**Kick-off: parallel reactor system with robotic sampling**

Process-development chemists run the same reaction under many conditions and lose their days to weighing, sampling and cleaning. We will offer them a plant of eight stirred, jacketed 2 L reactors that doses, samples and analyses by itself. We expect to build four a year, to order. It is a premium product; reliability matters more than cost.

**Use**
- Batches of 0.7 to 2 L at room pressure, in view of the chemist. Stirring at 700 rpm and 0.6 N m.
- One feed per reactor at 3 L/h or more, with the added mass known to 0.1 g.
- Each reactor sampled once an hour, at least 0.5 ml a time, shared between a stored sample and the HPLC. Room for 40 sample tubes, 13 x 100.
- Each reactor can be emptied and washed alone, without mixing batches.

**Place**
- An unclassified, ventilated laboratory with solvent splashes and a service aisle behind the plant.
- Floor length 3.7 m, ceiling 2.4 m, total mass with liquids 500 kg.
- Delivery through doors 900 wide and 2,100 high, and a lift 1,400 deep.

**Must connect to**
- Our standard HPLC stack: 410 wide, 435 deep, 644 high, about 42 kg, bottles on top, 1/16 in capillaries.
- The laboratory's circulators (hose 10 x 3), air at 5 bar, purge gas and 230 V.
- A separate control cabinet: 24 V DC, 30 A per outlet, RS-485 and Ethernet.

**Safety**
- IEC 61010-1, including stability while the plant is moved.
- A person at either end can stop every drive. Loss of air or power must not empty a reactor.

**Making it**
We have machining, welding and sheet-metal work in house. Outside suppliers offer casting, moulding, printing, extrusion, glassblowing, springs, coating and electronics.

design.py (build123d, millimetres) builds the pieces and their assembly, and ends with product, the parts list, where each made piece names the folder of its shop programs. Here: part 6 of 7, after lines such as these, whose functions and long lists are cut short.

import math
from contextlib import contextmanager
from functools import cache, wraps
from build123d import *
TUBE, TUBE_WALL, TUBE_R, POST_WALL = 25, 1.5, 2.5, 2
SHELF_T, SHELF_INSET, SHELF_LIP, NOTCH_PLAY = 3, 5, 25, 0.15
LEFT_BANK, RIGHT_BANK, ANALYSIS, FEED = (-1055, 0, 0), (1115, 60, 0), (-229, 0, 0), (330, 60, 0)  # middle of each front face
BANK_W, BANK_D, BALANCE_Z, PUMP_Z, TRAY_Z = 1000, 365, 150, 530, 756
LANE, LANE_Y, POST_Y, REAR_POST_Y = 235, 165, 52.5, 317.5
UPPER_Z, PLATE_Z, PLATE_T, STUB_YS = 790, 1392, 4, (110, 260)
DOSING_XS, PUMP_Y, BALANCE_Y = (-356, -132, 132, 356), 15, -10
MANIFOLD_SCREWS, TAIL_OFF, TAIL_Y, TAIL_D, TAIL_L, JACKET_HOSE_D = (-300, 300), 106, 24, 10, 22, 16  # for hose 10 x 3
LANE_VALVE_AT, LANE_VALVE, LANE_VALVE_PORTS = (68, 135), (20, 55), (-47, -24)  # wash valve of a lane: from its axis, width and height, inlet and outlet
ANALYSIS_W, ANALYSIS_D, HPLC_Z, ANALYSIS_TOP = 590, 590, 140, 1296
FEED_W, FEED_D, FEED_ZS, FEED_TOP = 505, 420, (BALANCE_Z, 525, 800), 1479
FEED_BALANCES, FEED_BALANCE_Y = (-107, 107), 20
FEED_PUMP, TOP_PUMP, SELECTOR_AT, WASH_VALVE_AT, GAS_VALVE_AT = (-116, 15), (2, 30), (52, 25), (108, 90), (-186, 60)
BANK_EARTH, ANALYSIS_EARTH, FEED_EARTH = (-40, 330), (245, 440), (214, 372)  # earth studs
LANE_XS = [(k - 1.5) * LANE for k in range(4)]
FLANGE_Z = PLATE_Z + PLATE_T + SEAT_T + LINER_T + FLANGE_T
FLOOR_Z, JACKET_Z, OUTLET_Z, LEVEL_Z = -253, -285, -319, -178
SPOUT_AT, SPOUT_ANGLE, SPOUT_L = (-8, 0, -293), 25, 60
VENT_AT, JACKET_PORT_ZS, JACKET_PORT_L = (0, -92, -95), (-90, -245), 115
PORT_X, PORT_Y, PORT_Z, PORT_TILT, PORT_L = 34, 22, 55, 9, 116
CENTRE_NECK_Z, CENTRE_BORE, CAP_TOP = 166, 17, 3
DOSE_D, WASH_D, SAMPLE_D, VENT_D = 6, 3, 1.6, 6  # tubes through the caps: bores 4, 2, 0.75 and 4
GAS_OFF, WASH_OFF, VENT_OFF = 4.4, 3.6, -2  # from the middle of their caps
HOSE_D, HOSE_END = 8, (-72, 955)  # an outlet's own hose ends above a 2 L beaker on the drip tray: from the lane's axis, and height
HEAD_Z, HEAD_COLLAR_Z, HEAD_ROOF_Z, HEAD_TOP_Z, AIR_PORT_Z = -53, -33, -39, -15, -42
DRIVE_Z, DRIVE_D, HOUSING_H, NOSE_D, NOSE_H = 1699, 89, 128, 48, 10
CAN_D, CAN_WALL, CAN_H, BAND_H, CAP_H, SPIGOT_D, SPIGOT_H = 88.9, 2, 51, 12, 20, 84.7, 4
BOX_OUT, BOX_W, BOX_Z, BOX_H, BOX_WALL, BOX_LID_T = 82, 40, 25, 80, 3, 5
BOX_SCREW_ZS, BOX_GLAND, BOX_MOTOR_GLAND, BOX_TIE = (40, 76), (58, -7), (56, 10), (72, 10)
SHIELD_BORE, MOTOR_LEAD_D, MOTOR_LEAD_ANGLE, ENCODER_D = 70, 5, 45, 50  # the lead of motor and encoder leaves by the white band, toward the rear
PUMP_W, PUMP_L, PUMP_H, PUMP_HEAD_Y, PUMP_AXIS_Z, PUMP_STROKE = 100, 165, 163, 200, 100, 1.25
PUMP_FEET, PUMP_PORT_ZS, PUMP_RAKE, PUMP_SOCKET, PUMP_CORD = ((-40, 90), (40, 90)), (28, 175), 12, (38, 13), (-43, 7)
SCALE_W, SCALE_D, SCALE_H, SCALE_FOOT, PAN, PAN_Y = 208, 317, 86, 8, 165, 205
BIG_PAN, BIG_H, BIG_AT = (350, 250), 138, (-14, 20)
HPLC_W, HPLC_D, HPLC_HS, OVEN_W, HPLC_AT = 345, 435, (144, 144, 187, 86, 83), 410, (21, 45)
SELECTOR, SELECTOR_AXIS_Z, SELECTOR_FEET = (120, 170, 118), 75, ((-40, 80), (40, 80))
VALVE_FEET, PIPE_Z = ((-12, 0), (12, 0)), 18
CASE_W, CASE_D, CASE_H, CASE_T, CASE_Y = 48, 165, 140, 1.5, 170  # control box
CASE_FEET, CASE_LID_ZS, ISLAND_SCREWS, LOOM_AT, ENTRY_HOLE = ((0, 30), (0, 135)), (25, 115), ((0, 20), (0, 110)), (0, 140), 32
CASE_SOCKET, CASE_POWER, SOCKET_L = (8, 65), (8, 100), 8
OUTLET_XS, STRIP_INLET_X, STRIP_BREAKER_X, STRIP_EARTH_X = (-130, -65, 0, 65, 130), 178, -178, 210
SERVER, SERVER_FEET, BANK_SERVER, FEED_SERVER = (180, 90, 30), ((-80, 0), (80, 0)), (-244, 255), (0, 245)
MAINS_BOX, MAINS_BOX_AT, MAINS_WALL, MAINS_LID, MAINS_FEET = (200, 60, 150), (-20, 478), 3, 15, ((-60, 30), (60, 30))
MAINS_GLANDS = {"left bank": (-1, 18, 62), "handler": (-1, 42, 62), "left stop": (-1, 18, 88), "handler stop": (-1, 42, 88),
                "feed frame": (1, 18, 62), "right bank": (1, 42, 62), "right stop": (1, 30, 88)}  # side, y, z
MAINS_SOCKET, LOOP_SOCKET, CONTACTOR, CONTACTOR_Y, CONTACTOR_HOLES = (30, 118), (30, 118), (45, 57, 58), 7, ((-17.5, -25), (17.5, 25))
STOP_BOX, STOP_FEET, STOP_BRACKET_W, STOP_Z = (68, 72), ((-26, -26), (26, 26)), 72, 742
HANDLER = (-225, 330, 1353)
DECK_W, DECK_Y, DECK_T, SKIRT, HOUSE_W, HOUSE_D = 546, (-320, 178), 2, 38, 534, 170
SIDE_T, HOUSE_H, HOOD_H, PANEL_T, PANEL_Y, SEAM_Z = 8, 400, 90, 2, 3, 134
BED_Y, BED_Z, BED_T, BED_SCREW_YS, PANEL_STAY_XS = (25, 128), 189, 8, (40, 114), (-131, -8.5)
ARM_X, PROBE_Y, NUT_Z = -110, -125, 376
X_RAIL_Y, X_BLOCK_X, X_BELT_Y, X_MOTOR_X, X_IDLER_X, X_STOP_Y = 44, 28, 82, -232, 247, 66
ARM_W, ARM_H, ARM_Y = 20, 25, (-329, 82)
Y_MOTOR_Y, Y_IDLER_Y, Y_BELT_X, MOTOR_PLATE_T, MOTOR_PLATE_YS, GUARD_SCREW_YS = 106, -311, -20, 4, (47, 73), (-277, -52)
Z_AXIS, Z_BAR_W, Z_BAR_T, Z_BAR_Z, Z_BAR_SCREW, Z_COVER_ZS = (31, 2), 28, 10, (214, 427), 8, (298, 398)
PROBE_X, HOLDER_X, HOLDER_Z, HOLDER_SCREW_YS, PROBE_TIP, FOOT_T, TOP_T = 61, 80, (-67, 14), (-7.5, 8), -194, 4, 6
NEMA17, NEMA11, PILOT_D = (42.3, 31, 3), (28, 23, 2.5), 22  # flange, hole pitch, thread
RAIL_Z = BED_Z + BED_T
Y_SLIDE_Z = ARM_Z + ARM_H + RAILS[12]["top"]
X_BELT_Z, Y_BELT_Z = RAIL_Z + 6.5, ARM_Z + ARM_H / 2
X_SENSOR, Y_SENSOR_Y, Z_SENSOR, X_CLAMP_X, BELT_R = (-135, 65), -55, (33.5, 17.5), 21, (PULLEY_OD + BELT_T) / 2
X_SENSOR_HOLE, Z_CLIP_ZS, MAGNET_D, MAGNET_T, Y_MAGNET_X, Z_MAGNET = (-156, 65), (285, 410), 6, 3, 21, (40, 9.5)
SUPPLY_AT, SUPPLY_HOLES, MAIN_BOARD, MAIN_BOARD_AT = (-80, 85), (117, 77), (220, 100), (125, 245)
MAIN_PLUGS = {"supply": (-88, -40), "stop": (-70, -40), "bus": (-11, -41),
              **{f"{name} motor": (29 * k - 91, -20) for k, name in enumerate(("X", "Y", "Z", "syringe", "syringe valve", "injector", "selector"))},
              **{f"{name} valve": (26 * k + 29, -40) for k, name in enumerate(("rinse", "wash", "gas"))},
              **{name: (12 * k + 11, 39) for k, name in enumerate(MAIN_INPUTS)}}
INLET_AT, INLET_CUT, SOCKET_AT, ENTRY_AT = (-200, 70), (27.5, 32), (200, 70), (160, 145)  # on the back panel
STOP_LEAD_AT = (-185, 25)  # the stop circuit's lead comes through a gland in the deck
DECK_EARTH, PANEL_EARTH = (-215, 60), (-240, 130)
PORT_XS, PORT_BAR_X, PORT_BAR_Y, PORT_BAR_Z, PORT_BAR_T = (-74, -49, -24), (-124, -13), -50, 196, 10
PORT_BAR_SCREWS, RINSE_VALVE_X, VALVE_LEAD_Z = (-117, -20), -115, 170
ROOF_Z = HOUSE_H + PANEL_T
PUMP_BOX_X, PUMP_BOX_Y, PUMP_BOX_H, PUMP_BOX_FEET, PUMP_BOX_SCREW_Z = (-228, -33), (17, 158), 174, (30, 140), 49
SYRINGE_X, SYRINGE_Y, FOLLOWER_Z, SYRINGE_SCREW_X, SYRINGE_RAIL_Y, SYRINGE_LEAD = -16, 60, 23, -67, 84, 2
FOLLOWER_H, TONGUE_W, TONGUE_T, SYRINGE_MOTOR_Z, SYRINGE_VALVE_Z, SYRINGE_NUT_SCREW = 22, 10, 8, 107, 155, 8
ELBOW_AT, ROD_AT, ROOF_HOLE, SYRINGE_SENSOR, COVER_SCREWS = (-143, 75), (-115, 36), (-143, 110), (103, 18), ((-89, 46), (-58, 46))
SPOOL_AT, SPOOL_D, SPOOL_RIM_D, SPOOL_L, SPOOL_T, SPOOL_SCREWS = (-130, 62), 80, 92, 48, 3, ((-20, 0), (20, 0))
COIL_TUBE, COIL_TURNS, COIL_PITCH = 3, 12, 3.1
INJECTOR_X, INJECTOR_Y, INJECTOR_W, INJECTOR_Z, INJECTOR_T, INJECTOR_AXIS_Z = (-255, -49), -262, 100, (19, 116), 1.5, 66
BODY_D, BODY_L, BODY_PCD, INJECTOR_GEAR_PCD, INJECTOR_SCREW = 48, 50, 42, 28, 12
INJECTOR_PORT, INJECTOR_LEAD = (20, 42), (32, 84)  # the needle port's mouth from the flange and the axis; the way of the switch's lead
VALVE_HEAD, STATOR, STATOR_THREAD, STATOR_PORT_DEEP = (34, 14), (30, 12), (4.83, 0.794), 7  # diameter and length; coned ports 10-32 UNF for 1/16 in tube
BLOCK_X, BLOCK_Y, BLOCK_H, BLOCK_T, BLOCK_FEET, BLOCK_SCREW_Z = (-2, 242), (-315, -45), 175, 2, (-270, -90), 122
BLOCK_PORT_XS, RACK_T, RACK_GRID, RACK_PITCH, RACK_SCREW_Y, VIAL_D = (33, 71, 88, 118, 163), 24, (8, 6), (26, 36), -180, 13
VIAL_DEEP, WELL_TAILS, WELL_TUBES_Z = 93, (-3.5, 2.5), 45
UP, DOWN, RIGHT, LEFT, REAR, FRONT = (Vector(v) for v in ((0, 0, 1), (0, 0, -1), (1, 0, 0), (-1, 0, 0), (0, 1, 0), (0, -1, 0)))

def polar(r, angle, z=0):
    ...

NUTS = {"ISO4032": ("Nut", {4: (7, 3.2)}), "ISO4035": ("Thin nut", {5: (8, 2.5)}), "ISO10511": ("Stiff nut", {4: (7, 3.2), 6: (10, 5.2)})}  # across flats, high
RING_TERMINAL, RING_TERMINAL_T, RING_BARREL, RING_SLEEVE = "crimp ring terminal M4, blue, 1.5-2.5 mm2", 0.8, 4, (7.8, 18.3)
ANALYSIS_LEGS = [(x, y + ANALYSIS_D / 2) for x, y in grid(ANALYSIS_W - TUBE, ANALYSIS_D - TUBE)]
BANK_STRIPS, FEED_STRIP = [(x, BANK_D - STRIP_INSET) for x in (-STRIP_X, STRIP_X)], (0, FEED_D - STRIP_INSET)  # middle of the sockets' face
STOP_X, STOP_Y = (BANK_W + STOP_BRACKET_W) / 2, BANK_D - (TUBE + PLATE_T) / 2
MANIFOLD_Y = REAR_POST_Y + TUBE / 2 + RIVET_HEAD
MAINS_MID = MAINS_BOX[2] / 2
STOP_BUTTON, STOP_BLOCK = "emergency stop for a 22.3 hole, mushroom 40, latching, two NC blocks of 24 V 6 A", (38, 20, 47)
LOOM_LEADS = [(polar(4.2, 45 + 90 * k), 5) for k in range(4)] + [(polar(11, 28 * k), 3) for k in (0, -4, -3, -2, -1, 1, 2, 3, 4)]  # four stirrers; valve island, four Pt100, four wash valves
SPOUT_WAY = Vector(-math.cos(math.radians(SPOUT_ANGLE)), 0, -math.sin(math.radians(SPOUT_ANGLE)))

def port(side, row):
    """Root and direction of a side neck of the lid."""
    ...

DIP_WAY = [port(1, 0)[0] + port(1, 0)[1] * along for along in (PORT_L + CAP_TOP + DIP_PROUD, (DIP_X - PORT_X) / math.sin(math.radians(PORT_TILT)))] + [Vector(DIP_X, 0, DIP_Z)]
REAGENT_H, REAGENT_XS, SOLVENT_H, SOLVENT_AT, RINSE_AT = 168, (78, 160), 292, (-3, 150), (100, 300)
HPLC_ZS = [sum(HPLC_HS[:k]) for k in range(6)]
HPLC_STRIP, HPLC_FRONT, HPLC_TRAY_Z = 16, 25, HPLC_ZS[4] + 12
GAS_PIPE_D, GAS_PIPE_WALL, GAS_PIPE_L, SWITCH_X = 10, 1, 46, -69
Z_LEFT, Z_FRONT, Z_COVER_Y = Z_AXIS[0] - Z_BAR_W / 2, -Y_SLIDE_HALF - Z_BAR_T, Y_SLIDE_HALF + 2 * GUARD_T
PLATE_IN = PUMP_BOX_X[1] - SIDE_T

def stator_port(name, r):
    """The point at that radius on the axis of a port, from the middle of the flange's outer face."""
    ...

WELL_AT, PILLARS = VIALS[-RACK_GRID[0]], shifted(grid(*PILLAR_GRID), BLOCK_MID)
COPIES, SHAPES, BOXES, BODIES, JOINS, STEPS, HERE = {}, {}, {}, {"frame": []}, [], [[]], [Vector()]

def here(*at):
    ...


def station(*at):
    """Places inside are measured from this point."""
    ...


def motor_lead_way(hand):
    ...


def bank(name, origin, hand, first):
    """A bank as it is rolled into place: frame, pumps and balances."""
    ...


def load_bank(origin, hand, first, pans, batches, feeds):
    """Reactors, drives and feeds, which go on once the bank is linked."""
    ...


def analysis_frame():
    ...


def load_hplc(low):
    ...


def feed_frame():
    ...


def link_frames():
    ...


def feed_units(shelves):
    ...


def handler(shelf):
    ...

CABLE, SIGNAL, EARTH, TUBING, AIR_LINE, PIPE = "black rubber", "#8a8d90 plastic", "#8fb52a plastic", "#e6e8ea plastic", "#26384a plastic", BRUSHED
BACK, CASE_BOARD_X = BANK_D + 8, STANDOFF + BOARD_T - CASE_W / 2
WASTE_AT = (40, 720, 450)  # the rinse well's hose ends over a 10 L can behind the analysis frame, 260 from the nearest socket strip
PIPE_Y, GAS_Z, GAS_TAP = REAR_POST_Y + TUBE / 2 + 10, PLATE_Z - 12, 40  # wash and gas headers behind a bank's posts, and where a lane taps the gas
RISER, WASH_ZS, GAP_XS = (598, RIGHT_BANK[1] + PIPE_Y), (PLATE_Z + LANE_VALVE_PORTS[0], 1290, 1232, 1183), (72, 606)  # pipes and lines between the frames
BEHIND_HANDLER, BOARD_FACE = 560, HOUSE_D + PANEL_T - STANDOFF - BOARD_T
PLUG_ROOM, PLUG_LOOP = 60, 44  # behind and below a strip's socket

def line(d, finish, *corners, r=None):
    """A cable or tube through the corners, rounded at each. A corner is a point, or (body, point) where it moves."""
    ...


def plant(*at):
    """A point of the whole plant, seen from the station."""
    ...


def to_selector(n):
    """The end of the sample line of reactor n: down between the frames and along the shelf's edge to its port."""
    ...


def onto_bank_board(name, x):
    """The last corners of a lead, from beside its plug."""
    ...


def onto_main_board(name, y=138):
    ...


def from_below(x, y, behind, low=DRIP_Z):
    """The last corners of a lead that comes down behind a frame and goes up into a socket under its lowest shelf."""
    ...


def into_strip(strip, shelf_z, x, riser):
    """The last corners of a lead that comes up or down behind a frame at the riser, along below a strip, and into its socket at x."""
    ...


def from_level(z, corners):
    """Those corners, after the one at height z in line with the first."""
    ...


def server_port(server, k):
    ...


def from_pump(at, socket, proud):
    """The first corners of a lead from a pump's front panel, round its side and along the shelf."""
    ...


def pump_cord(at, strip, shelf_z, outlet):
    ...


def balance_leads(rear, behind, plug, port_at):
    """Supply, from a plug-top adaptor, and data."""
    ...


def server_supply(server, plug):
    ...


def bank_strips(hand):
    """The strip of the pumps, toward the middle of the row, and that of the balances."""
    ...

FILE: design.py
def lane_lines(n, hand, k):
    """The leads and tubes of one reactor, in the bank's coordinates."""
    x, pump, up = LANE_XS[k], DOSING_XS[k], 3 * k
    at = lambda u, v, z: Vector(x + hand * u, LANE_Y + v, z)
    neck = lambda side, row, along, off=0: Vector(x, LANE_Y + row * off, FLANGE_Z) + port(side, row)[0] + port(side, row)[1] * along
    post, hole, top = x + hand * LANE / 2, Vector(LOOM_AT[0], CASE_Y + LOOM_AT[1], 0), BALANCE_Z + CASE_H
    clear = hole + Vector(12, -12, top - 22)  # the loom passes in front of the board's tall parts

    def to_board(u, y, membrane, plug, z=PLATE_Z + 20):
        down, mouth = -hand * (32 + 7 * k) * (1 if post * hand < 1 else -1), hole + LOOM_LEADS[membrane][0]
        return [(post + hand * u, y, z), (post + hand * u, y, TRAY_Z - 22 + 2 * up), (down, y, TRAY_Z - 22 + 2 * up - 40 * (abs(post) < 1)), (down, y, top + 130), (down, BANK_D - 40, top + 90), mouth + UP * (top + 45),
                mouth + UP * (top - 5), clear + LOOM_LEADS[membrane][0] / 2, *plug]

    gland = at(-BOX_GLAND[0], BOX_GLAND[1], DRIVE_Z + BOX_Z + BOX_H)
    terminals, plug = DRIVE_Z + BOX_SCREW_ZS[1] - 5, onto_bank_board(f"stirrer {k + 1}", 10)
    line(5, CABLE, (gland.X, gland.Y, terminals), gland + UP * 45, gland + Vector(-hand * 20, 50, 45), at(-60, 75, DRIVE_Z + 30), *to_board(-12, BACK + 20, k, plug))
    line(3, CABLE, plug[0] + (clear - plug[0]).normalized() * 16, *onto_bank_board(f"encoder {k + 1}", 14), r=10)
    band, out, (u, v) = at(0, 0, DRIVE_Z + HOUSING_H + CAN_H + BAND_H / 2), motor_lead_way(hand), BOX_MOTOR_GLAND
    line(MOTOR_LEAD_D, CABLE, band + out * ENCODER_D / 2, band + out * 74, band + out * 74 + DOWN * 33, at(-u, v, band.Z - 38), at(-u, v, terminals), r=16)
    line(3, SIGNAL, neck(hand, 1, PORT_L + CAP_TOP + 112), neck(hand, 1, 285), at(135, 50, DRIVE_Z + 52), at(152, 110, DRIVE_Z - 100), *to_board(-18, BACK + 13, 5 + k, onto_bank_board(f"Pt100 {k + 1}", 21)))
    valve = at(LANE_VALVE_AT[0] - 6, LANE_VALVE_AT[1], PLATE_Z - LANE_VALVE[1])
    line(3, CABLE, valve, valve + DOWN * 75, (valve.X, BACK + 26, valve.Z - 75), *to_board(-18, BACK + 26, 9 + k, onto_bank_board(f"wash valve {k + 1}", 18), valve.Z - 140))
    head = Vector(pump, PUMP_Y + PUMP_HEAD_Y, 0)
    line(DOSE_D, TUBING, neck(hand, -1, 10), neck(hand, -1, 300), at(128, -5, DRIVE_Z + 68), at(142, 60, DRIVE_Z - 100), at(142, 150, PLATE_Z + 110), (post, BACK, PLATE_Z + 20), (post, BACK, UPPER_Z + 10), (pump, BACK, TRAY_Z - 46),
         (pump, BANK_D - 45, TRAY_Z - 46), head + Vector(0, 55, TRAY_Z - 10), head + UP * (TRAY_Z - 10), head + UP * (PUMP_Z + PUMP_PORT_ZS[1] - 10), r=35)
    line(DOSE_D, TUBING, head + UP * (PUMP_Z + PUMP_PORT_ZS[0] + 10), head + UP * (BALANCE_Z + SCALE_H + 20))
    z = PLATE_Z + 12 + up
    way = [(BANK_W / 2 + 12, PIPE_Y, z), plant(HERE[-1].X + BANK_W / 2 + 12, BEHIND_HANDLER, z), plant(GAP_XS[0], BEHIND_HANDLER, z)] if hand > 0 else [plant(GAP_XS[1], HERE[-1].Y + PIPE_Y, z)]
    dip = [at(-p.X, -PORT_Y, FLANGE_Z + p.Z) for p in DIP_WAY[:0:-1]]
    line(SAMPLE_D, TUBING, *dip, neck(-hand, -1, 200), at(-92, 50, DRIVE_Z - 20), (x - hand * 86, PIPE_Y - 14, z + 30), (x - hand * 70, PIPE_Y, z), *way, *to_selector(n))
    line(VENT_D, TUBING, neck(-hand, 1, PORT_L - 10, VENT_OFF), neck(-hand, 1, 190, VENT_OFF), at(-80, 70, DRIVE_Z - 40), at(-80, BACK - LANE_Y, DRIVE_Z - 60))
    inlet, outlet = (at(LANE_VALVE_AT[0], LANE_VALVE_AT[1] + LANE_VALVE[0] / 2 + 2, PLATE_Z + z) for z in LANE_VALVE_PORTS)
    header, rise = Vector(inlet.X, PIPE_Y, inlet.Z), PIPE_Y + 12
    feed_pipe = [] if hand > 0 else [plant(*RISER, WASH_ZS[k])] + [(inlet.X, PIPE_Y, WASH_ZS[k])] * (k > 0)
    line(6, PIPE, *feed_pipe, header, inlet, r=22)
    line(WASH_D, TUBING, outlet, (outlet.X, rise, outlet.Z), (outlet.X, rise, PLATE_Z + 60), at(-62, 80, DRIVE_Z - 70), neck(-hand, 1, 160, WASH_OFF), neck(-hand, 1, 10, WASH_OFF))
    tap = x - hand * GAS_TAP
    line(SAMPLE_D, TUBING, (tap, PIPE_Y, GAS_Z), (tap, rise, GAS_Z), (tap, rise, PLATE_Z + 60), at(-70, 80, DRIVE_Z - 78), at(-85, -20, DRIVE_Z - 60), neck(-hand, -1, 152, GAS_OFF), neck(-hand, -1, PORT_L - 10, GAS_OFF))  # of 0.5 bore, it meters the gas
    mouth = Vector(x, LANE_Y, FLANGE_Z) + Vector(SPOUT_AT) + SPOUT_WAY * SPOUT_L
    bend = mouth + SPOUT_WAY * 36
    line(HOSE_D, TUBING, mouth - SPOUT_WAY * 8, bend, (bend.X, LANE_Y, HOSE_END[1] + 60), (x + HOSE_END[0], LANE_Y, HOSE_END[1]), r=30)
    air, down, z = Vector(x, LANE_Y, FLANGE_Z + OUTLET_Z + AIR_PORT_Z), 16 + 5 * k, TRAY_Z - 24 + 2 * up
    island = Vector(0, CASE_Y + 38 + 18 * k, top + 26)
    line(4, AIR_LINE, air + RIGHT * 38, air + RIGHT * 74, air + Vector(84, 120, -20), (x + 92, BACK + 7, air.Z - 70), (x + 92, BACK + 7, z), (-down if x < 0 else down, BACK + 7, z - 40 * (k == 1)), (-down if x < 0 else down, BACK + 7, top + 200),
         (-down if x < 0 else down, BANK_D - 60, top + 160), island + UP * 60, island)
    for z, side in zip(JACKET_PORT_ZS, (-1, 1)):
        tail = Vector(x + side * TAIL_OFF, MANIFOLD_Y + TAIL_Y, FLANGE_Z + z)
        line(JACKET_HOSE_D, TUBING, (x, LANE_Y + JACKET_PORT_L - TAIL_L / 2, tail.Z), (x, tail.Y, tail.Z), tail, (tail.X, tail.Y, UPPER_Z + TUBE + TAIL_L / 2), r=50)
    side, outer, (pumps, balances) = math.copysign(1, pump), abs(pump) > LANE, bank_strips(hand)
    leg, behind, outlet = side * (BANK_W / 2 - 12 if outer else 9), BACK + 34, OUTLET_XS[(0, 1, 3, 4)[k]]
    pump_cord((pump, PUMP_Y, PUMP_Z), pumps, PUMP_Z, outlet)
    way = from_pump((pump, PUMP_Y, PUMP_Z), PUMP_SOCKET, 11)
    line(4, CABLE, *way, (way[-1].X, behind, PUMP_Z + 5), (leg, behind, PUMP_Z + 5), (leg, behind, BALANCE_Z + 20), *from_below(*server_port(BANK_SERVER, k), behind))
    balance_leads(Vector(pump, BALANCE_Y + SCALE_D, BALANCE_Z + 40), BACK + 18, into_strip(balances, PUMP_Z, outlet, leg - side * 5), server_port(BANK_SERVER, 4 + k))


def to_ring(at, way, lead):
    """The last corners of an earth wire, at the ring terminal of a stud."""
    end = Vector(at) + way * (NUTS["ISO4032"][1][4][1] + RING_BARREL / 2) + lead * RING_SLEEVE[1]
    return [end + lead * 28, end]


def strip_earth(stud, plug):
    ring = to_ring((*stud, BALANCE_Z), UP, REAR)
    line(3, EARTH, ring[1], (ring[0].X, plug[0].Y, ring[0].Z), *from_level(ring[0].Z, plug), r=15)


def bank_lines(hand, first):
    for k in range(len(LANE_XS)):
        lane_lines(first + k, hand, k)
    balances = bank_strips(hand)[1]
    strip_earth(BANK_EARTH, into_strip(balances, PUMP_Z, hand * STRIP_EARTH_X, hand * 10))
    server_supply(BANK_SERVER, into_strip(balances, PUMP_Z, OUTLET_XS[2], 0))
    mouth, top, plug = Vector(LOOM_AT[0], CASE_Y + LOOM_AT[1]) + LOOM_LEADS[4][0], BALANCE_Z + CASE_H, onto_bank_board("valve island", 0)
    line(3, CABLE, (0, CASE_Y + 99, top + 20), mouth + UP * (top + 20), mouth + UP * plug[0].Z, plug[1], r=10)
    for d, name, (x, y), off, z in ((4, "supply", CASE_POWER, -3.6, 44), (4, "supply", CASE_POWER, 3.6, 50), (3, "bus", CASE_SOCKET, 0, 42)):
        plug = [p + REAR * off for p in onto_bank_board(name, 14)]
        line(d, CABLE, (x, CASE_Y + y + off, BALANCE_Z + SOCKET_L), (x, CASE_Y + y + off, BALANCE_Z + z), (plug[0].X, plug[0].Y, BALANCE_Z + z), *plug, r=12.5)


def into_handler(k, z, plug):
    """The last corners of a lead that enters the handler through the bushing in its back."""
    off = polar(7, 360 * k / 7)
    x, high, y = HANDLER[0] + ENTRY_AT[0] + off.X, HANDLER[2] + ENTRY_AT[1] + off.Y, 134 + 2 * k
    return [plant(x, BEHIND_HANDLER - 30 + 5 * k, z), plant(x, BEHIND_HANDLER - 30 + 5 * k, high), plant(x, HANDLER[1] + y, high), *onto_main_board(plug, y)]


def supply_pipes(rail, pipe_z):
    """Wash liquid and purge gas, from the feed frame's top to the headers of the banks."""
    left, last = LEFT_BANK[0] + BANK_W / 2 + 20, LEFT_BANK[0] + LANE_XS[0]
    to_left = lambda y, z, end: [plant(left, y, z), plant(left, PIPE_Y, z), plant(last + end, PIPE_Y, z)]
    line(6, PIPE, (WASH_VALVE_AT[0] + 47, WASH_VALVE_AT[1], pipe_z), plant(RISER[0], FEED[1] + WASH_VALVE_AT[1], pipe_z), plant(*RISER, pipe_z), plant(*RISER, WASH_ZS[-1] - 4))
    y = BEHIND_HANDLER + 10
    line(6, PIPE, plant(*RISER, rail), plant(RISER[0], y, rail), plant(GAP_XS[0] + 20, y, rail), plant(GAP_XS[0] + 20, y, WASH_ZS[0]), *to_left(y, WASH_ZS[0], LANE_VALVE_AT[0] - 4))
    x, y, right = FEED[0] + GAS_VALVE_AT[0] + SWITCH_X, BEHIND_HANDLER + 22, RISER[0] + 14
    line(6, PIPE, plant(x, FEED[1] + GAS_VALVE_AT[1] + 16, pipe_z), plant(x, y, pipe_z), plant(x, y, GAS_Z), *to_left(y, GAS_Z, -GAS_TAP - 4))
    line(6, PIPE, plant(x, y, GAS_Z + 50), plant(right, y, GAS_Z + 50), plant(right, y, GAS_Z), plant(right, RISER[1], GAS_Z), plant(RIGHT_BANK[0] + LANE_XS[-1] + GAS_TAP + 4, RISER[1], GAS_Z), r=24)


def feed_lines():
    rear, (instruments, pumps) = FEED_D + 8, FEED_ZS[1:]  # the shelves of the two strips
    right, rail, pipe_z, behind = FEED_W / 2, FEED_TOP - SHELF_T - TUBE / 2, FEED_TOP + PIPE_Z, FEED_D + 22
    for (x, y), z, foot in ((FEED_PUMP, FEED_ZS[1], FEED_ZS[0] + SCALE_H), (TOP_PUMP, FEED_TOP, FEED_ZS[2] + BIG_H)):
        line(6, TUBING, (x, y + PUMP_HEAD_Y, z + PUMP_PORT_ZS[0] + 10), (x, y + PUMP_HEAD_Y, foot + 20))
    x, y = TOP_PUMP[0], TOP_PUMP[1] + PUMP_HEAD_Y
    line(6, TUBING, (x, y, FEED_TOP + PUMP_PORT_ZS[1] - 10), (x, y, FEED_TOP + 245), (x, y + 60, FEED_TOP + 245), (x, y + 60, pipe_z), (x + 66, y + 60, pipe_z), (x + 66, WASH_VALVE_AT[1] + 60, pipe_z), (x + 58, WASH_VALVE_AT[1] + 22, pipe_z), (WASH_VALVE_AT[0] - 33, WASH_VALVE_AT[1], pipe_z))
    supply_pipes(rail, pipe_z)
    x, y = GAS_VALVE_AT
    line(6, PIPE, (x + 28, y, pipe_z), (x + 90, y, pipe_z), (x + 90, rear, pipe_z))
    line(8, PIPE, (x + SWITCH_X - 16, y, pipe_z), plant(HANDLER[0] + BLOCK_X[1] + 3, FEED[1] + y, pipe_z))
    line(4, CABLE, (x, y + 13, FEED_TOP + 45), (x, y + 70, FEED_TOP + 45), (x, y + 130, FEED_TOP + 5), (x, rear + 20, FEED_TOP + 5), *into_handler(0, FEED_TOP - 25, "gas valve"))
    x += SWITCH_X + 10
    line(4, CABLE, (x, y + 18, pipe_z + 70), (x, y + 70, pipe_z + 70), (x, y + 180, FEED_TOP + 5), (x, rear + 20, FEED_TOP + 5), *into_handler(1, FEED_TOP - 31, "gas pressure"))
    x, y = WASH_VALVE_AT
    line(4, CABLE, (x + 64, y, FEED_TOP + 50), (x + 105, y, FEED_TOP + 52), (right + 4, y + 60, FEED_TOP + 32), (right - 20, rear + 14, FEED_TOP + 8), (right - 60, rear + 14, rail + 6), (-right, rear + 14, rail + 6), *into_handler(2, FEED_TOP - 37, "wash valve"))
    x, y = SELECTOR_AT
    for d, u, k, plug in ((4, 0, 3, "selector motor"), (3, 5, 5, "selector index")):
        line(d, CABLE, (x + 30 + u, y + SELECTOR[1], FEED_ZS[1] + 20), (x + 30 + u, y + SELECTOR[1] + 50, FEED_ZS[1] + 5), (right - 40 + u, rear, FEED_ZS[1] + 5), (right - 8 + u, rear + 8, FEED_ZS[1] + 60), (right - 8 + u, rear + 8, rail + u),
             (-right, rear + 8, rail + u), *into_handler(k, FEED_TOP - 43 - u, plug))

    def socket(shelf_z, x, side, u=0):
        return into_strip(FEED_STRIP, shelf_z, x, side * (right - 4 - u))

    for k, (at, side) in enumerate((((*FEED_PUMP, FEED_ZS[1]), -1), ((*TOP_PUMP, FEED_TOP), 1))):
        way, plug = from_pump(at, PUMP_CORD, 7), socket(pumps, OUTLET_XS[1 + 2 * k], side, 6)
        line(5, CABLE, *way, (way[-1].X, plug[0].Y, way[-1].Z), *from_level(way[-1].Z, plug))
        way, leg = from_pump(at, PUMP_SOCKET, 11), side * (right - 9)
        line(4, CABLE, *way, (way[-1].X, behind, at[2] + 5), (leg, behind, at[2] + 5), (leg, behind, BALANCE_Z + 30), *from_below(*server_port(FEED_SERVER, 4 * k), behind))
    plug, z = socket(instruments, OUTLET_XS[4], 1, 12), FEED_ZS[2] + 5
    for u, end in ((0, from_level(z, plug)), (6, [(right - 16, behind, z), (right - 16, behind, BALANCE_Z + 30), *from_below(*server_port(FEED_SERVER, 3), behind)])):
        y = BIG_AT[1] + 120 + u
        line(4, CABLE, (BIG_AT[0] + 150, y, z + 15), (right - 60 - u, y, z + 15), (right - 70 - u, rear, z), *end)
    for k, x in enumerate(FEED_BALANCES):
        balance_leads(Vector(x, FEED_BALANCE_Y + SCALE_D, FEED_ZS[0] + 40), behind, socket(instruments, OUTLET_XS[1 + 2 * k], 2 * k - 1, 12), server_port(FEED_SERVER, 1 + k))
    server_supply(FEED_SERVER, socket(instruments, OUTLET_XS[2], 1, 18))
    hplc, plug = Vector(ANALYSIS) + Vector(HPLC_AT[0] + 120, HPLC_AT[1] + HPLC_D - HPLC_FRONT, HPLC_Z + 120), socket(pumps, OUTLET_XS[0], -1, 18)
    line(7, CABLE, plant(hplc), plant(hplc + REAR * 75), *from_level(hplc.Z, plug))
    strip_earth(FEED_EARTH, socket(pumps, STRIP_EARTH_X, 1))
    end, plug = to_ring(plant(Vector(ANALYSIS) + Vector(*ANALYSIS_EARTH, HPLC_Z)), UP, RIGHT)[1], socket(pumps, -STRIP_EARTH_X, -1)
    line(3, EARTH, end, (GAP_XS[0] - FEED[0], end.Y, end.Z), *from_level(end.Z, plug), r=15)

    def to_port(k, x):
        """Between the housing and the sample block, and up into a transfer port or the rinse valve."""
        z, port_x = HANDLER[2] + 60 + 6 * k, HANDLER[0] + x
        return [plant(GAP_XS[0], HANDLER[1] - 20, z), plant(port_x + 30, HANDLER[1] - 20, z), plant(port_x, HANDLER[1] + PORT_BAR_Y, z + 10), plant(port_x, HANDLER[1] + PORT_BAR_Y, HANDLER[2] + PORT_BAR_Z - 42)]

    x, y, z = SELECTOR_AT[0], SELECTOR_AT[1] - 34, FEED_ZS[1] + SELECTOR_AXIS_Z
    line(SAMPLE_D, TUBING, (x, y, z), (x, y - 35, z), (x - 110, y - 30, z + 60), (FEED_PUMP[0] - 70, y - 20, z - 35), plant(GAP_XS[0], 45, z - 35), plant(GAP_XS[0], 90, z - 35), plant(GAP_XS[0], 90, HANDLER[2] + 60), *to_port(0, PORT_XS[0]))
    for k, x in enumerate(REAGENT_XS, 1):  # a line of 1 mm bore, and the bottle's vent
        y, z, side = FEED_BALANCE_Y + PAN_Y - 45, FEED_ZS[0] + SCALE_H + REAGENT_H, 2 * k - 3
        line(3, TUBING, (x - 2 * side, y, z + 20 - REAGENT_H), (x - 2 * side, y, z + 60), (right - 45 - 5 * k, rear - 80, z + 60), (right - 45 - 5 * k, rear + 28, z + 60), (right - 10 - 5 * k, rear + 28, z + 60), (right - 10 - 5 * k, rear + 28, rail - 5 * k),
             plant(GAP_XS[0], FEED[1] + rear + 28, rail - 5 * k), plant(GAP_XS[0], FEED[1] + rear - 40, HANDLER[2] + 60 + 6 * k), *to_port(k, PORT_XS[k]))
        line(3, TUBING, (x + 2 * side, y, z - 10), (x + 2 * side, y, z + 25), (x + 45 * side, y, z + 75))
    x, y, z = FEED_PUMP[0], FEED_PUMP[1] + PUMP_HEAD_Y, FEED_ZS[1] + PUMP_PORT_ZS[1]
    line(DOSE_D, TUBING, (x, y, z - 10), (x, y, z + 50), (x - 40, y + 110, z + 75), plant(GAP_XS[0], FEED[1] + rear - 60, z + 80), plant(GAP_XS[0], FEED[1] + rear - 60, HANDLER[2] + 80), *to_port(4, RINSE_VALVE_X))


def mains_lines():
    """In the coordinates of the contactor box: each cord runs from the contactor through its gland."""
    pole, wall = CONTACTOR[0] / 2, MAINS_BOX[0] / 2 - SOCKET_L
    for d, side, (y, z) in ((6, 1, MAINS_SOCKET), (4, -1, LOOP_SOCKET)):
        line(d, CABLE, (side * wall, y, z), (side * 8, y, z), (side * 8, y, MAINS_MID + CONTACTOR[2] / 2 - 10), r=20)

    def cord(name, d, turn, *corners):
        side, y, z = MAINS_GLANDS[name]
        line(d, CABLE, (side * pole, y, z), (side * turn, y, z), *corners)

    def to_strip(frame, strip, shelf_z, riser, z):
        return [plant(Vector(frame) + p) for p in from_level(z, into_strip(strip, shelf_z, STRIP_INLET_X, riser))]

    rear, z = ANALYSIS_D + 15, HPLC_Z + MAINS_GLANDS["handler"][2]
    cord("left bank", 6, 190, plant(here().X - 190, rear + 20, z), plant(LEFT_BANK[0] + BANK_W / 2, rear + 20, z), *to_strip(LEFT_BANK, bank_strips(1)[0], PUMP_Z, BANK_W / 2 - 4, z))
    behind = FEED[1] + FEED_STRIP[1] + PLUG_ROOM
    cord("feed frame", 6, 150, plant(here().X + 200, behind, z), *to_strip(FEED, FEED_STRIP, FEED_ZS[2], FEED_W / 2 - 10, z))
    cord("right bank", 6, 350, plant(200, behind + 10, z), plant(RIGHT_BANK[0] - BANK_W / 2, behind + 10, z), *to_strip(RIGHT_BANK, bank_strips(-1)[0], PUMP_Z, 4 - BANK_W / 2, z))
    z = HPLC_Z + MAINS_GLANDS["left stop"][2]
    for name, frame, side, turn, way in (("left stop", LEFT_BANK, -1, 205, [plant(here().X - 205, rear + 28, z), plant(LEFT_BANK[0] + BANK_W / 2, rear + 28, z)]), ("right stop", RIGHT_BANK, 1, 300, [])):
        y, leg = BACK + 50, side * (BANK_W / 2 - 8)
        corners = ((-leg, y + 30, BALANCE_Z), (leg, y, BALANCE_Z), (leg, y, STOP_Z - 90), (side * STOP_X, y, STOP_Z), (side * STOP_X, STOP_Y - STOP_BOX[1] + STOP_BLOCK[2], STOP_Z))
        cord(name, 5, turn, *way, *(plant(Vector(frame) + Vector(c)) for c in corners))
    z = HPLC_Z + MAINS_GLANDS["handler"][2]
    leg, inlet = ANALYSIS[0] + ANALYSIS_LEGS[1][0], Vector(HANDLER) + Vector(INLET_AT[0], HOUSE_D + PANEL_T - 10, INLET_AT[1] + 5)
    cord("handler", 6, 160, plant(here().X - 160, rear, z), plant(leg + 6, rear, z + 90), plant(leg + 6, rear, inlet.Z - 60), plant(inlet.X, rear, inlet.Z), plant(inlet))
    hole, low, plug = Vector(HANDLER) + Vector(*STOP_LEAD_AT, 120), ANALYSIS_TOP + 9, onto_main_board("stop", 140)
    z = HPLC_Z + MAINS_GLANDS["handler stop"][2]
    cord("handler stop", 5, 175, plant(here().X - 175, rear - 7, z), plant(leg - 4, rear - 7, z + 90), plant(leg - 4, rear - 7, low), plant(hole.X + 10, rear - 40, low), plant(hole.X, hole.Y, low), plant(hole),
         plug[0] + DOWN * (MAIN_BOARD_AT[1] + MAIN_PLUGS["stop"][1] - 120), *plug)


def from_stator(name, r):
    """The first corners of a capillary: the floor of its port, and the point beyond its nut where it turns."""
    return [plant(Vector(HANDLER) + Vector(INJECTOR_X[1], INJECTOR_Y, INJECTOR_AXIS_Z) + stator_port(name, out)) for out in (STATOR[0] / 2 - STATOR_PORT_DEEP, r)]


def hplc_lines():
    """In the coordinates of the HPLC stack."""
    (x, y), top = SOLVENT_AT, HPLC_TRAY_Z + SOLVENT_H + 75
    line(3, TUBING, (x, y, HPLC_TRAY_Z + 15), (x, y, top), (x + 115, y - 45, top), (x + 115, y - 45, HPLC_TRAY_Z), r=55)
    for u in (0, 7):  # spare solvent lines arch up out of the tray and back into it
        line(3, TUBING, (u - 25, 40, HPLC_TRAY_Z), (u + 40, 45, HPLC_ZS[5] + 85 - u), (140, 60 + u, HPLC_ZS[5] + 85 - u), (140, 60 + u, HPLC_TRAY_Z), r=55)
    line(8, TUBING, (-OVEN_W / 2, 10, HPLC_ZS[2] - 40), (-OVEN_W / 2 - 30, 10, HPLC_ZS[2] - 40), (-OVEN_W / 2 - 12, -50, HPLC_ZS[1]), (-140, -70, -12), (-30, -70, -20), (20, -50, 9), (20, -1, 9), r=70)
    for k, (name, z) in enumerate((("column", HPLC_ZS[1] + 80), ("pump", HPLC_ZS[2] + 100))):
        start, x, y, low = from_stator(name, 40), ANALYSIS[0] - ANALYSIS_W / 2 - 5, HANDLER[1] - 36 + 3 * k, HANDLER[2] + INJECTOR_AXIS_Z - 40 - 12 * k
        down = [(start[1].X, start[1].Y, plant(0, 0, low).Z)] * k
        line(SAMPLE_D, PIPE, *start, *down, plant(here(start[1]).X, y, low), plant(x, y, low), plant(x, y, HPLC_Z + z), (11 - HPLC_W / 2, y - HPLC_AT[1], z), r=12)

def handler_lines():
    inlet, terminals = Vector(INLET_AT[0], HOUSE_D + PANEL_T - 32, INLET_AT[1]), SUPPLY_AT[0] - 72
    line(6, CABLE, inlet, inlet + FRONT * 32, (terminals, inlet.Y - 32, inlet.Z), (terminals, inlet.Y - 32, 17), r=20)
    tab, deck, panel = inlet + UP * 7, to_ring((*DECK_EARTH, 0), UP, REAR), to_ring((PANEL_EARTH[0], HOUSE_D, PANEL_EARTH[1]), FRONT, DOWN)
    line(3, EARTH, tab, tab + FRONT * 24, (deck[0].X, tab.Y - 24, 30), *deck, r=12)
    line(3, EARTH, (terminals, 95, 17), (terminals, 95, 45), (deck[0].X + 25, deck[0].Y + 8, 40), *deck, r=12)
    line(3, EARTH, tab, tab + FRONT * 24, (panel[0].X, tab.Y - 24, panel[0].Z), *panel, r=12)
    line(5, CABLE, (terminals, 60, 17), (terminals, 60, 110), (37, 138, 110), *onto_main_board("supply"))
    line(4, CABLE, (SOCKET_AT[0], HOUSE_D + PANEL_T - SOCKET_L, SOCKET_AT[1]), (SOCKET_AT[0], 138, SOCKET_AT[1]), (114, 138, 110), *onto_main_board("bus"))
    line(4, CABLE, (X_MOTOR_X, X_BELT_Y + NEMA17[0] / 2, BED_Z - 34), (X_MOTOR_X, 138, BED_Z - 34), (24, 132, BED_Z - 34), *onto_main_board("X motor", 132))
    plug = onto_main_board("X home", 132)
    line(3, CABLE, (X_SENSOR[0] - 11, X_SENSOR[1], RAIL_Z + 3), (*X_SENSOR_HOLE, RAIL_Z + 3), (*X_SENSOR_HOLE, BED_Z - 20), (X_SENSOR_HOLE[0] + 60, 132, BED_Z - 20), (plug[0].X, 132, BED_Z - 20), *plug, r=9.2)
    line(3, CABLE, (RINSE_VALVE_X, PORT_BAR_Y + 8.5, VALVE_LEAD_Z), (RINSE_VALVE_X, 60, VALVE_LEAD_Z), (130, 138, VALVE_LEAD_Z - 6), *onto_main_board("rinse valve"))
    # Rinse liquid wells up round the probe and overflows; the injector's waste joins it on the way to the can
    (x, y), tails, valve = WELL_AT, BLOCK_H + RACK_T - VIAL_DEEP - 8, Vector(RINSE_VALVE_X + 8.5, PORT_BAR_Y, PORT_BAR_Z - 34)
    line(3, TUBING, valve, valve + RIGHT * 16, (valve.X + 16, -25, WELL_TUBES_Z), (x + WELL_TAILS[0], -25, WELL_TUBES_Z), (x + WELL_TAILS[0], y, WELL_TUBES_Z), (x + WELL_TAILS[0], y, tails), r=12)
    gap, waste = GAP_XS[0] - HANDLER[0], Vector(x + 60, -15, WELL_TUBES_Z - 6)
    line(6, TUBING, (x + WELL_TAILS[1], y, tails), (x + WELL_TAILS[1], y, WELL_TUBES_Z), (x + WELL_TAILS[1], waste.Y, WELL_TUBES_Z), waste, (gap, waste.Y, 20), (gap, -90, -80), plant(GAP_XS[0], HANDLER[1] - 90, WASTE_AT[2] + 270),
         plant(GAP_XS[0], ANALYSIS_D + 30, WASTE_AT[2] + 170), plant(Vector(WASTE_AT) + UP * 110), plant(WASTE_AT), r=20)
    start = from_stator("waste", 40)
    line(SAMPLE_D, TUBING, *start, (start[1].X, waste.Y, WELL_TUBES_Z - 4), waste)
    first, last = from_stator("loop in", 39), from_stator("loop out", 39)
    line(SAMPLE_D, PIPE, *first, first[1] + RIGHT * 16, last[1] + RIGHT * 16, *last[::-1], r=7)  # the sample loop: 160 of 0.4 bore, 20 ul
    side = ARM_X + ARM_W / 2
    line(6, CABLE, ("x", (side + 10, Y_MOTOR_Y, Y_BELT_Z + NEMA17[0] / 2)), ("x", (side + 10, Y_MOTOR_Y, 365)), (20, 136, 365), *onto_main_board("Y motor", 136), r=60)
    line(3, CABLE, ("x", (side + 3, Y_SENSOR_Y + 11, Y_BELT_Z)), ("x", (side + 3, 60, Y_BELT_Z)), ("x", (side + 3, 70, 372)), (24, 129, 372), *onto_main_board("Y home", 129), r=60)
    line(4, CABLE, (INJECTOR_X[1] - SIDE_T - BODY_L - 78, INJECTOR_Y, INJECTOR_Z[0] + 30), (-305, INJECTOR_Y, INJECTOR_Z[0] + 30), (-305, INJECTOR_Y, -25), (-285, BEHIND_HANDLER - HANDLER[1] - 10, -25), *into_handler(4, HANDLER[2] - 25, "injector motor"))
    switch, lead = Vector(INJECTOR_X[1] + 11, INJECTOR_Y + 15, INJECTOR_AXIS_Z + 8), Vector(0, INJECTOR_Y + INJECTOR_LEAD[0], INJECTOR_LEAD[1])
    line(3, SIGNAL, switch, lead + RIGHT * switch.X, lead + LEFT * 298, (-298, lead.Y, -18), (-279, BEHIND_HANDLER - HANDLER[1] - 10, -18), *into_handler(6, HANDLER[2] - 18, "injector position"), r=16)

    def from_roof(k, z, plug):
        x, y, low = ROOF_HOLE[0] + polar(5, 72 * k).X, ROOF_HOLE[1] + polar(5, 72 * k).Y, HOUSE_H - 30 - 4 * k
        return [(x, y, ROOF_Z + z), (x, y, low), (MAIN_BOARD_AT[0] + MAIN_PLUGS[plug][0], 143, low), *onto_main_board(plug, 143)]

    line(4, CABLE, (SYRINGE_SCREW_X - NEMA17[0] / 2, SYRINGE_Y, ROOF_Z + SYRINGE_MOTOR_Z + 28), (ROOF_HOLE[0] + 20, SYRINGE_Y, ROOF_Z + SYRINGE_MOTOR_Z + 28), *from_roof(0, SYRINGE_MOTOR_Z + 28, "syringe motor"))
    line(4, CABLE, (PUMP_BOX_X[1] - 52, SYRINGE_Y, ROOF_Z + SYRINGE_VALVE_Z), (ROOF_HOLE[0] - 5, SYRINGE_Y, ROOF_Z + SYRINGE_VALVE_Z), *from_roof(2, SYRINGE_VALVE_Z, "syringe valve motor"))
    line(3, CABLE, (PUMP_BOX_X[1] - 52, SYRINGE_Y + 7, ROOF_Z + SYRINGE_VALVE_Z), (ROOF_HOLE[0] + 2, SYRINGE_Y + 7, ROOF_Z + SYRINGE_VALVE_Z), *from_roof(4, SYRINGE_VALVE_Z, "syringe valve index"))
    line(3, CABLE, (PLATE_IN - 3, SYRINGE_SENSOR[0] + 1, ROOF_Z + SYRINGE_SENSOR[1] + 11), (PLATE_IN - 3, SYRINGE_SENSOR[0] + 1, ROOF_Z + 60), (PLATE_IN - 12, 130, ROOF_Z + 60), *from_roof(1, 60, "syringe home"))
    # The loop from the elbow to the Z tower carries the lead of its motor and sensor, and the probe's tube
    elbow, branch = Vector(ELBOW_AT[0], PUMP_BOX_Y[0] - PANEL_T - 18, ROOF_Z + ELBOW_AT[1]), Vector(1, 0, 0.2).normalized()
    tower, probe, lift = Vector(ARM_X, PROBE_Y, 0), Vector(ARM_X + PROBE_X, PROBE_Y, NUT_Z + HOLDER_Z[1] + 10), UP * 1.6
    clips = tower + Vector(Z_AXIS[0], Z_COVER_Y + 3.5, 0)
    line(3, CABLE, *reversed(from_roof(3, ELBOW_AT[1] - 1.6, "Z motor")), elbow + REAR * 60 - lift, elbow - lift, elbow + branch * 50 - lift, elbow + Vector(52, -330, -2), elbow + Vector(56, -330, -30), ("y", clips + UP * (Z_BAR_Z[1] + 30)),
         ("y", clips + UP * (Y_SLIDE_Z - 38)), ("y", tower + Vector(Z_AXIS[0], Z_AXIS[1] + NEMA11[0] / 2, Y_SLIDE_Z - 38)), r=10)
    sensor = tower + Vector(Z_SENSOR[0] + 11, Z_SENSOR[1], Z_BAR_Z[1] - 3)
    line(3, CABLE, *(("y", p) for p in (sensor, sensor + RIGHT * 12, sensor + Vector(12, 22, 0), clips + Vector(0, 3, Z_BAR_Z[1] + 8), clips + UP * (Z_BAR_Z[1] + 26))), r=10)
    plug = onto_main_board("Z home", 143)
    line(3, CABLE, (50, 137, HOUSE_H - 42), (plug[0].X, 143, HOUSE_H - 42), *plug)
    line(SAMPLE_D, TUBING, elbow + branch * 14 + lift, elbow + branch * 75 + lift, elbow + Vector(88, -350, -5), elbow + Vector(94, -350, -45), ("z", probe + UP * 30), ("z", probe))
    foot, up = Vector(*ROD_AT, ROOF_Z + PUMP_BOX_H + PANEL_T + 14), Vector(0.15, 0, 1).normalized()
    line(12, TUBING, elbow + up * 8, elbow + up * 82, foot + Vector(-13, -20, 4), r=60)
    valve = Vector(SYRINGE_X, SYRINGE_Y, ROOF_Z + SYRINGE_VALVE_Z)
    # The holding coil lies between valve and probe, so no sample reaches valve or barrel
    r, over = (SPOOL_D + COIL_TUBE) / 2, valve.Z + 45
    spool = Vector(SPOOL_AT[0], PUMP_BOX_Y[1] + PANEL_T + SPOOL_T + COIL_TUBE / 2 + 0.5, ROOF_Z + SPOOL_AT[1])
    coil = [spool + Vector(p.X, COIL_PITCH * k / 4, p.Y) for k in range(4 * COIL_TURNS + 2) for p in [polar(r * math.sqrt(2), -45 - 90 * k)]]
    mouth = foot + Vector(-13, -20, 4)
    line(COIL_TUBE, TUBING, valve + FRONT * 27, valve + FRONT * 48, valve + Vector(-20, -44, 45), (coil[0].X, coil[0].Y, over), *coil, (coil[-1].X, coil[-1].Y, over + 16), (mouth.X, mouth.Y, over + 16), mouth, r=r)
    line(SAMPLE_D, TUBING, mouth, elbow + up * 82, elbow + up * 14, r=60)  # inside the conduit
    line(SAMPLE_D, TUBING, elbow + up * 14, elbow + lift, elbow + branch * 14 + lift, r=5.5)
    line(3, TUBING, valve + REAR * 27, valve + REAR * 135, (SYRINGE_X, HOUSE_D + 25, 0), (SYRINGE_X, HOUSE_D + 100, -20), (SYRINGE_X, HOUSE_D + 100, -80), plant(ANALYSIS[0] + HPLC_AT[0] + RINSE_AT[0], HPLC_AT[1] + RINSE_AT[1], ANALYSIS_TOP - 40),
         plant(ANALYSIS[0] + HPLC_AT[0] + RINSE_AT[0], HPLC_AT[1] + RINSE_AT[1], HPLC_Z + HPLC_TRAY_Z + 15))


def build_plant():
    left, right = bank("left bank", LEFT_BANK, 1, 1), bank("right bank", RIGHT_BANK, -1, 5)
    with station(ANALYSIS):
        low, top = analysis_frame()
    with station(FEED):
        shelves = feed_frame()
    link_frames()
    load_bank(LEFT_BANK, 1, 1, left, ("dark green", "orange", "blue", "green"), (("1200 ml", "green", 0), ("1000 ml", "orange", 180), ("600 ml", "blue", 90), ("600 ml", "green", 90)))
    load_bank(RIGHT_BANK, -1, 5, right, ("orange", "blue", "dark green", "orange"), (("1000 ml", "orange", 180), ("1200 ml", "blue", 150), ("1200 ml", "dark green", 180), ("1000 ml", "orange", 180)))
    with station(FEED):
        feed_units(shelves)
    with station(ANALYSIS):
        load_hplc(low)
    with station(HANDLER):
        handler(top)
    for origin, hand, first in ((LEFT_BANK, 1, 1), (RIGHT_BANK, -1, 5)):
        with station(origin):
            bank_lines(hand, first)
    for origin, lay in ((FEED, feed_lines), (Vector(ANALYSIS) + Vector(*HPLC_AT, HPLC_Z), hplc_lines), (Vector(ANALYSIS) + Vector(*MAINS_BOX_AT, HPLC_Z), mains_lines), (HANDLER, handler_lines)):
        with station(origin):
            lay()


def copies(name):
    return [place * SHAPES[name] for place in COPIES[name]]


def all_of(kind, value, numbers=range(1, 9)):
    return {f"{kind} {n}": value for n in numbers}


if __name__ == "__main__":
    build_plant()
    assembly = Compound(children=[
        *copies("Balance shelf"),  # Balance shelf
        *copies("Bank leg"),  # Bank leg
        *copies("Pump shelf"),  # Pump shelf
        *copies("Bank side rail"),  # Bank side rail
        *copies("Bank back rail"),  # Bank back rail
        *copies("Drip tray"),  # Drip tray
        *copies("Tray stub"),  # Tray stub
        *copies("Partition rail"),  # Partition rail
        *copies("Long rail"),  # Long rail
        *copies("Screen post"),  # Screen post
        *copies("Front post"),  # Front post
        *copies("Rear post"),  # Rear post
        *copies("Column bracket"),  # Column bracket
        *copies("Reactor plate"),  # Reactor plate
        *copies("Column"),  # Column
        *copies("Leg insert"),  # Leg insert
        *copies("White castor hood"),  # White castor hood
        *copies("White castor wheels"),  # White castor wheels
        *copies("Column plug"),  # Column plug
        *copies("Button screw M4x8"),  # Button screw M4x8
        *copies("Nut M4"),  # Nut M4
        *copies("Rivet nut"),  # Rivet nut
        *copies("Knob M5x16"),  # Knob M5x16
        *copies("Jacket manifold"),  # Jacket manifold
        *copies("Cap screw M5x45"),  # Cap screw M5x45
        *copies("Button screw M4x14"),  # Button screw M4x14
        *copies("Ring terminal"),  # Ring terminal
        *copies("Ring terminal sleeve"),  # Ring terminal sleeve
        *copies("Stiff nut M4"),  # Stiff nut M4
        *copies("Control case"),  # Control case
        *copies("Clinch nut M3"),  # Clinch nut M3
        *copies("Stand-off"),  # Stand-off
        *copies("Bank board"),  # Bank board
        *copies("Cap screw M3x6"),  # Cap screw M3x6
        *copies("Panel socket"),  # Panel socket
        *copies("Lock nut M12"),  # Lock nut M12
        *copies("Lock nut M16"),  # Lock nut M16
        *copies("Power socket"),  # Power socket
        *copies("Lock nut M20"),  # Lock nut M20
        *copies("Cable entry 32x1.5"),  # Cable entry 32x1.5
        *copies("Control lid"),  # Control lid
        *copies("Button screw M3x6"),  # Button screw M3x6
        *copies("Valve island"),  # Valve island
        *copies("Cap screw M3x16"),  # Cap screw M3x16
        *copies("Air fitting"),  # Air fitting
        *copies("Socket strip"),  # Socket strip
        *copies("Serial server"),  # Serial server
        *copies("Vessel"),  # Vessel
        *copies("Vessel seat"),  # Vessel seat
        *copies("Flange liner"),  # Flange liner
        *copies("Support collar"),  # Support collar
        *copies("Button screw M5x20"),  # Button screw M5x20
        *copies("Vent cap"),  # Vent cap
        *copies("Outlet cap"),  # Outlet cap
        *copies("Valve shoe"),  # Valve shoe
        *copies("Shoe liner"),  # Shoe liner
        *copies("Piston"),  # Piston
        *copies("O-ring 35x2.5"),  # O-ring 35x2.5
        *copies("O-ring 11x1.5"),  # O-ring 11x1.5
        *copies("Actuator head"),  # Actuator head
        *copies("Plunger"),  # Plunger
        *copies("Valve body"),  # Valve body
        *copies("O-ring 17x1.5"),  # O-ring 17x1.5
        *copies("Lug plate"),  # Lug plate
        *copies("Valve spring"),  # Valve spring
        *copies("Actuator barrel"),  # Actuator barrel
        *copies("Cap screw M4x80"),  # Cap screw M4x80
        *copies("Stirrer shaft"),  # Stirrer shaft
        *copies("Impeller"),  # Impeller
        *copies("Batch dark green"),  # Batch dark green
        *copies("O-ring 120x4"),  # O-ring 120x4
        *copies("Lid"),  # Lid
        *copies("Lid clamp"),  # Lid clamp
        *copies("Clamp screw"),  # Clamp screw
        *copies("Stirrer gland"),  # Stirrer gland
        *copies("Shaft seal"),  # Shaft seal
        *copies("Gland cap"),  # Gland cap
        *copies("Coupler"),  # Coupler
        *copies("Cap screw M4x12"),  # Cap screw M4x12
        *copies("Sample cap"),  # Sample cap
        *copies("Wash cap"),  # Wash cap
        *copies("Feed cap"),  # Feed cap
        *copies("Temperature probe"),  # Temperature probe
        *copies("Probe cap"),  # Probe cap
        *copies("Lane wash valve"),  # Lane wash valve
        *copies("Thumb nut"),  # Thumb nut
        *copies("Cap screw M5x8"),  # Cap screw M5x8
        *copies("Left drive housing"),  # Left drive housing
        *copies("Spindle"),  # Spindle
        *copies("Bearing 6001 outer ring"),  # Bearing 6001 outer ring
        *copies("Bearing 6001 inner ring"),  # Bearing 6001 inner ring
        *copies("Inner spacer"),  # Inner spacer
        *copies("Bearing spacer"),  # Bearing spacer
        *copies("Circlip"),  # Circlip
        *copies("Stirrer motor"),  # Stirrer motor
        *copies("Stirrer motor shaft"),  # Stirrer motor shaft
        *copies("Cap screw M4x40"),  # Cap screw M4x40
        *copies("Set screw M4x8"),  # Set screw M4x8
        *copies("Motor can"),  # Motor can
        *copies("End shield"),  # End shield
        *copies("Motor cap"),  # Motor cap
        *copies("Cap screw M4x90"),  # Cap screw M4x90
        *copies("Terminal box"),  # Terminal box
        *copies("Terminal strip"),  # Terminal strip
        *copies("Cap screw M4x14"),  # Cap screw M4x14
        *copies("Box bottom"),  # Box bottom
        *copies("Box top"),  # Box top
        *copies("Cable gland"),  # Cable gland
        *copies("Arm rod"),  # Arm rod
        *copies("Column sleeve"),  # Column sleeve
        *copies("Set screw M5x12"),  # Set screw M5x12
        *copies("Cardan coupling"),  # Cardan coupling
        *copies("Knob M8x25"),  # Knob M8x25
        *copies("Batch orange"),  # Batch orange
        *copies("Batch blue"),  # Batch blue
        *copies("Batch green"),  # Batch green
        *copies("Snap bushing 12x3"),  # Snap bushing 12x3
        *copies("Pump case"),  # Pump case
        *copies("Pump socket panel"),  # Pump socket panel
        *copies("Pump head and fascia"),  # Pump head and fascia
        *copies("Pump keys"),  # Pump keys
        *copies("Pump display"),  # Pump display
        *copies("Pump pressure valve"),  # Pump pressure valve
        *copies("Pump armature"),  # Pump armature
        *copies("Cap screw M5x14"),  # Cap screw M5x14
        *copies("Balance case"),  # Balance case
        *copies("Balance base"),  # Balance base
        *copies("Balance keypad"),  # Balance keypad
        *copies("Balance pan"),  # Balance pan
        *copies("Beaker 1200 ml"),  # Beaker 1200 ml
        *copies("Feed 1200 ml green"),  # Feed 1200 ml green
        *copies("Beaker 1000 ml"),  # Beaker 1000 ml
        *copies("Feed 1000 ml orange"),  # Feed 1000 ml orange
        *copies("Beaker 600 ml"),  # Beaker 600 ml
        *copies("Feed 600 ml blue"),  # Feed 600 ml blue
        *copies("Feed 600 ml green"),  # Feed 600 ml green
        *copies("Right drive housing"),  # Right drive housing
        *copies("Feed 1200 ml blue"),  # Feed 1200 ml blue
        *copies("Feed 1200 ml dark green"),  # Feed 1200 ml dark green
        *copies("HPLC shelf"),  # HPLC shelf
        *copies("Analysis leg"),  # Analysis leg
        *copies("Analysis rail"),  # Analysis rail
        *copies("Brace"),  # Brace
        *copies("Handler shelf"),  # Handler shelf
        *copies("Hose peg"),  # Hose peg
        *copies("Black castor hood"),  # Black castor hood
        *copies("Black castor wheels"),  # Black castor wheels
        *copies("Mains box"),  # Mains box
        *copies("Mains socket"),  # Mains socket
        *copies("Contactor"),  # Contactor
        *copies("Cap screw M4x10"),  # Cap screw M4x10
        *copies("Mains box lid"),  # Mains box lid
        *copies("Cap screw M4x25"),  # Cap screw M4x25
        *copies("Feed base"),  # Feed base
        *copies("Feed leg"),  # Feed leg
        *copies("Feed pump shelf"),  # Feed pump shelf
        *copies("Feed shelf"),  # Feed shelf
        *copies("Feed front rail"),  # Feed front rail
        *copies("Feed side rail"),  # Feed side rail
        *copies("Feed top"),  # Feed top
        *copies("Spacer M6x10"),  # Spacer M6x10
        *copies("Frame link"),  # Frame link
        *copies("Button screw M6x20"),  # Button screw M6x20
        *copies("Button screw M6x30"),  # Button screw M6x30
        *copies("Stiff nut M6"),  # Stiff nut M6
        *copies("Wash pump case"),  # Wash pump case
        *copies("Selector actuator"),  # Selector actuator
        *copies("Selector head"),  # Selector head
        *copies("Selector rotor"),  # Selector rotor
        *copies("Cap screw M5x12"),  # Cap screw M5x12
        *copies("Wash valve body"),  # Wash valve body
        *copies("Wash valve coil"),  # Wash valve coil
        *copies("Gas valve body"),  # Gas valve body
        *copies("Gas valve coil"),  # Gas valve coil
        *copies("Gas pipe"),  # Gas pipe
        *copies("Pressure switch"),  # Pressure switch
        *copies("Feed 1000 ml red"),  # Feed 1000 ml red
        *copies("Reagent bottle"),  # Reagent bottle
        *copies("Reagent"),  # Reagent
        *copies("Reagent cap"),  # Reagent cap
        *copies("Large balance base"),  # Large balance base
        *copies("Large balance console"),  # Large balance console
        *copies("Large balance pan"),  # Large balance pan
        *copies("Jug"),  # Jug
        *copies("Feed 5000 ml green"),  # Feed 5000 ml green
        *copies("HPLC modules"),  # HPLC modules
        *copies("HPLC bays"),  # HPLC bays
        *copies("HPLC pump heads"),  # HPLC pump heads
        *copies("HPLC screen"),  # HPLC screen
        *copies("Solvent bottle"),  # Solvent bottle
        *copies("Solvent cap"),  # Solvent cap
        *copies("Rinse bottle"),  # Rinse bottle
        *copies("Rinse cap"),  # Rinse cap
        *copies("Deck"),  # Deck
        *copies("Clinch nut M4"),  # Clinch nut M4
        *copies("Snap bushing 16x2"),  # Snap bushing 16x2
        *copies("Deck foot"),  # Deck foot
        *copies("Button screw M5x12"),  # Button screw M5x12
        *copies("Side plate"),  # Side plate
        *copies("Block end"),  # Block end
        *copies("Stop box"),  # Stop box
        *copies("Stop button"),  # Stop button
        *copies("Stop button ring"),  # Stop button ring
        *copies("Stop button contacts"),  # Stop button contacts
        *copies("Toothed washer M4"),  # Toothed washer M4
        *copies("Gas nozzle"),  # Gas nozzle
        *copies("Power supply"),  # Power supply
        *copies("Cap screw M3x4"),  # Cap screw M3x4
        *copies("Block cover"),  # Block cover
        *copies("Tube union"),  # Tube union
        *copies("Thin nut M5"),  # Thin nut M5
        *copies("Button screw M3x8"),  # Button screw M3x8
        *copies("Vial rack"),  # Vial rack
        *copies("Rack pillar"),  # Rack pillar
        *copies("Cap screw M4x30"),  # Cap screw M4x30
        *copies("Rack floor"),  # Rack floor
        *copies("Button screw M4x10"),  # Button screw M4x10
        *copies("Injector stand"),  # Injector stand
        *copies("Button screw M4x6"),  # Button screw M4x6
        *copies("Injector flange"),  # Injector flange
        *copies("Injection valve"),  # Injection valve
        *copies("Injector seal"),  # Injector seal
        *copies("Injection rotor"),  # Injection rotor
        *copies("Cap screw M3x14"),  # Cap screw M3x14
        *copies("Injector body"),  # Injector body
        *copies("Injector motor"),  # Injector motor
        *copies("Injector motor shaft"),  # Injector motor shaft
        *copies("Cap screw M3x10"),  # Cap screw M3x10
        *copies("Injector coupling"),  # Injector coupling
        *copies("Set screw M4x6"),  # Set screw M4x6
        *copies("Injector chassis"),  # Injector chassis
        *copies("Snap bushing 16x1.5"),  # Snap bushing 16x1.5
        *copies("Injector cover"),  # Injector cover
        *copies("Bumper 20x19"),  # Bumper 20x19
        *copies("Knob M3x8"),  # Knob M3x8
        *copies("Lower panel"),  # Lower panel
        *copies("Slot panel"),  # Slot panel
        *copies("Head strip"),  # Head strip
        *copies("Snap bushing 12x2"),  # Snap bushing 12x2
        *copies("Port bar"),  # Port bar
        *copies("Cap screw M3x8"),  # Cap screw M3x8
        *copies("Transfer port"),  # Transfer port
        *copies("Transfer port seal"),  # Transfer port seal
        *copies("Rinse valve"),  # Rinse valve
        *copies("Toothed washer M3"),  # Toothed washer M3
        *copies("X bed"),  # X bed
        *copies("X rail"),  # X rail
        *copies("X carriage"),  # X carriage
        *copies("Cap screw M3x12"),  # Cap screw M3x12
        *copies("Belt motor"),  # Belt motor
        *copies("Belt motor shaft"),  # Belt motor shaft
        *copies("Pulley"),  # Pulley
        *copies("Set screw M3x6"),  # Set screw M3x6
        *copies("Idler sleeve"),  # Idler sleeve
        *copies("Idler wheel"),  # Idler wheel
        *copies("Cap screw M4x20"),  # Cap screw M4x20
        *copies("End stop"),  # End stop
        *copies("Home sensor"),  # Home sensor
        *copies("X belt"),  # X belt
        *copies("X slide"),  # X slide
        *copies("Dowel pin 4x12"),  # Dowel pin 4x12
        *copies("Magnet"),  # Magnet
        *copies("X belt clamp"),  # X belt clamp
        *copies("Cap screw M4x16"),  # Cap screw M4x16
        *copies("Spacer M4x20"),  # Spacer M4x20
        *copies("Button screw M4x30"),  # Button screw M4x30
        *copies("Y arm"),  # Y arm
        *copies("Y rail"),  # Y rail
        *copies("Y carriage"),  # Y carriage
        *copies("Y motor plate"),  # Y motor plate
        *copies("Idler spacer"),  # Idler spacer
        *copies("Y belt"),  # Y belt
        *copies("Y belt clamp"),  # Y belt clamp
        *copies("Belt guard"),  # Belt guard
        *copies("Cap screw M5x30"),  # Cap screw M5x30
        *copies("Y slide"),  # Y slide
        *copies("Z column"),  # Z column
        *copies("Dowel pin 3x16"),  # Dowel pin 3x16
        *copies("Z rail"),  # Z rail
        *copies("Z carriage"),  # Z carriage
        *copies("Z motor"),  # Z motor
        *copies("Z screw"),  # Z screw
        *copies("Z nut"),  # Z nut
        *copies("Cap screw M2.5x8"),  # Cap screw M2.5x8
        *copies("Nut block"),  # Nut block
        *copies("Cap screw M3x30"),  # Cap screw M3x30
        *copies("Cap screw M2.5x30"),  # Cap screw M2.5x30
        *copies("Z top"),  # Z top
        *copies("Bumper 6x8"),  # Bumper 6x8
        *copies("Probe foot"),  # Probe foot
        *copies("Button screw M3x10"),  # Button screw M3x10
        *copies("Bumper 6x3"),  # Bumper 6x3
        *copies("Probe holder"),  # Probe holder
        *copies("Z cover"),  # Z cover
        *copies("Cable clip"),  # Cable clip
        *copies("Probe"),  # Probe
        *copies("Knob M4x10"),  # Knob M4x10
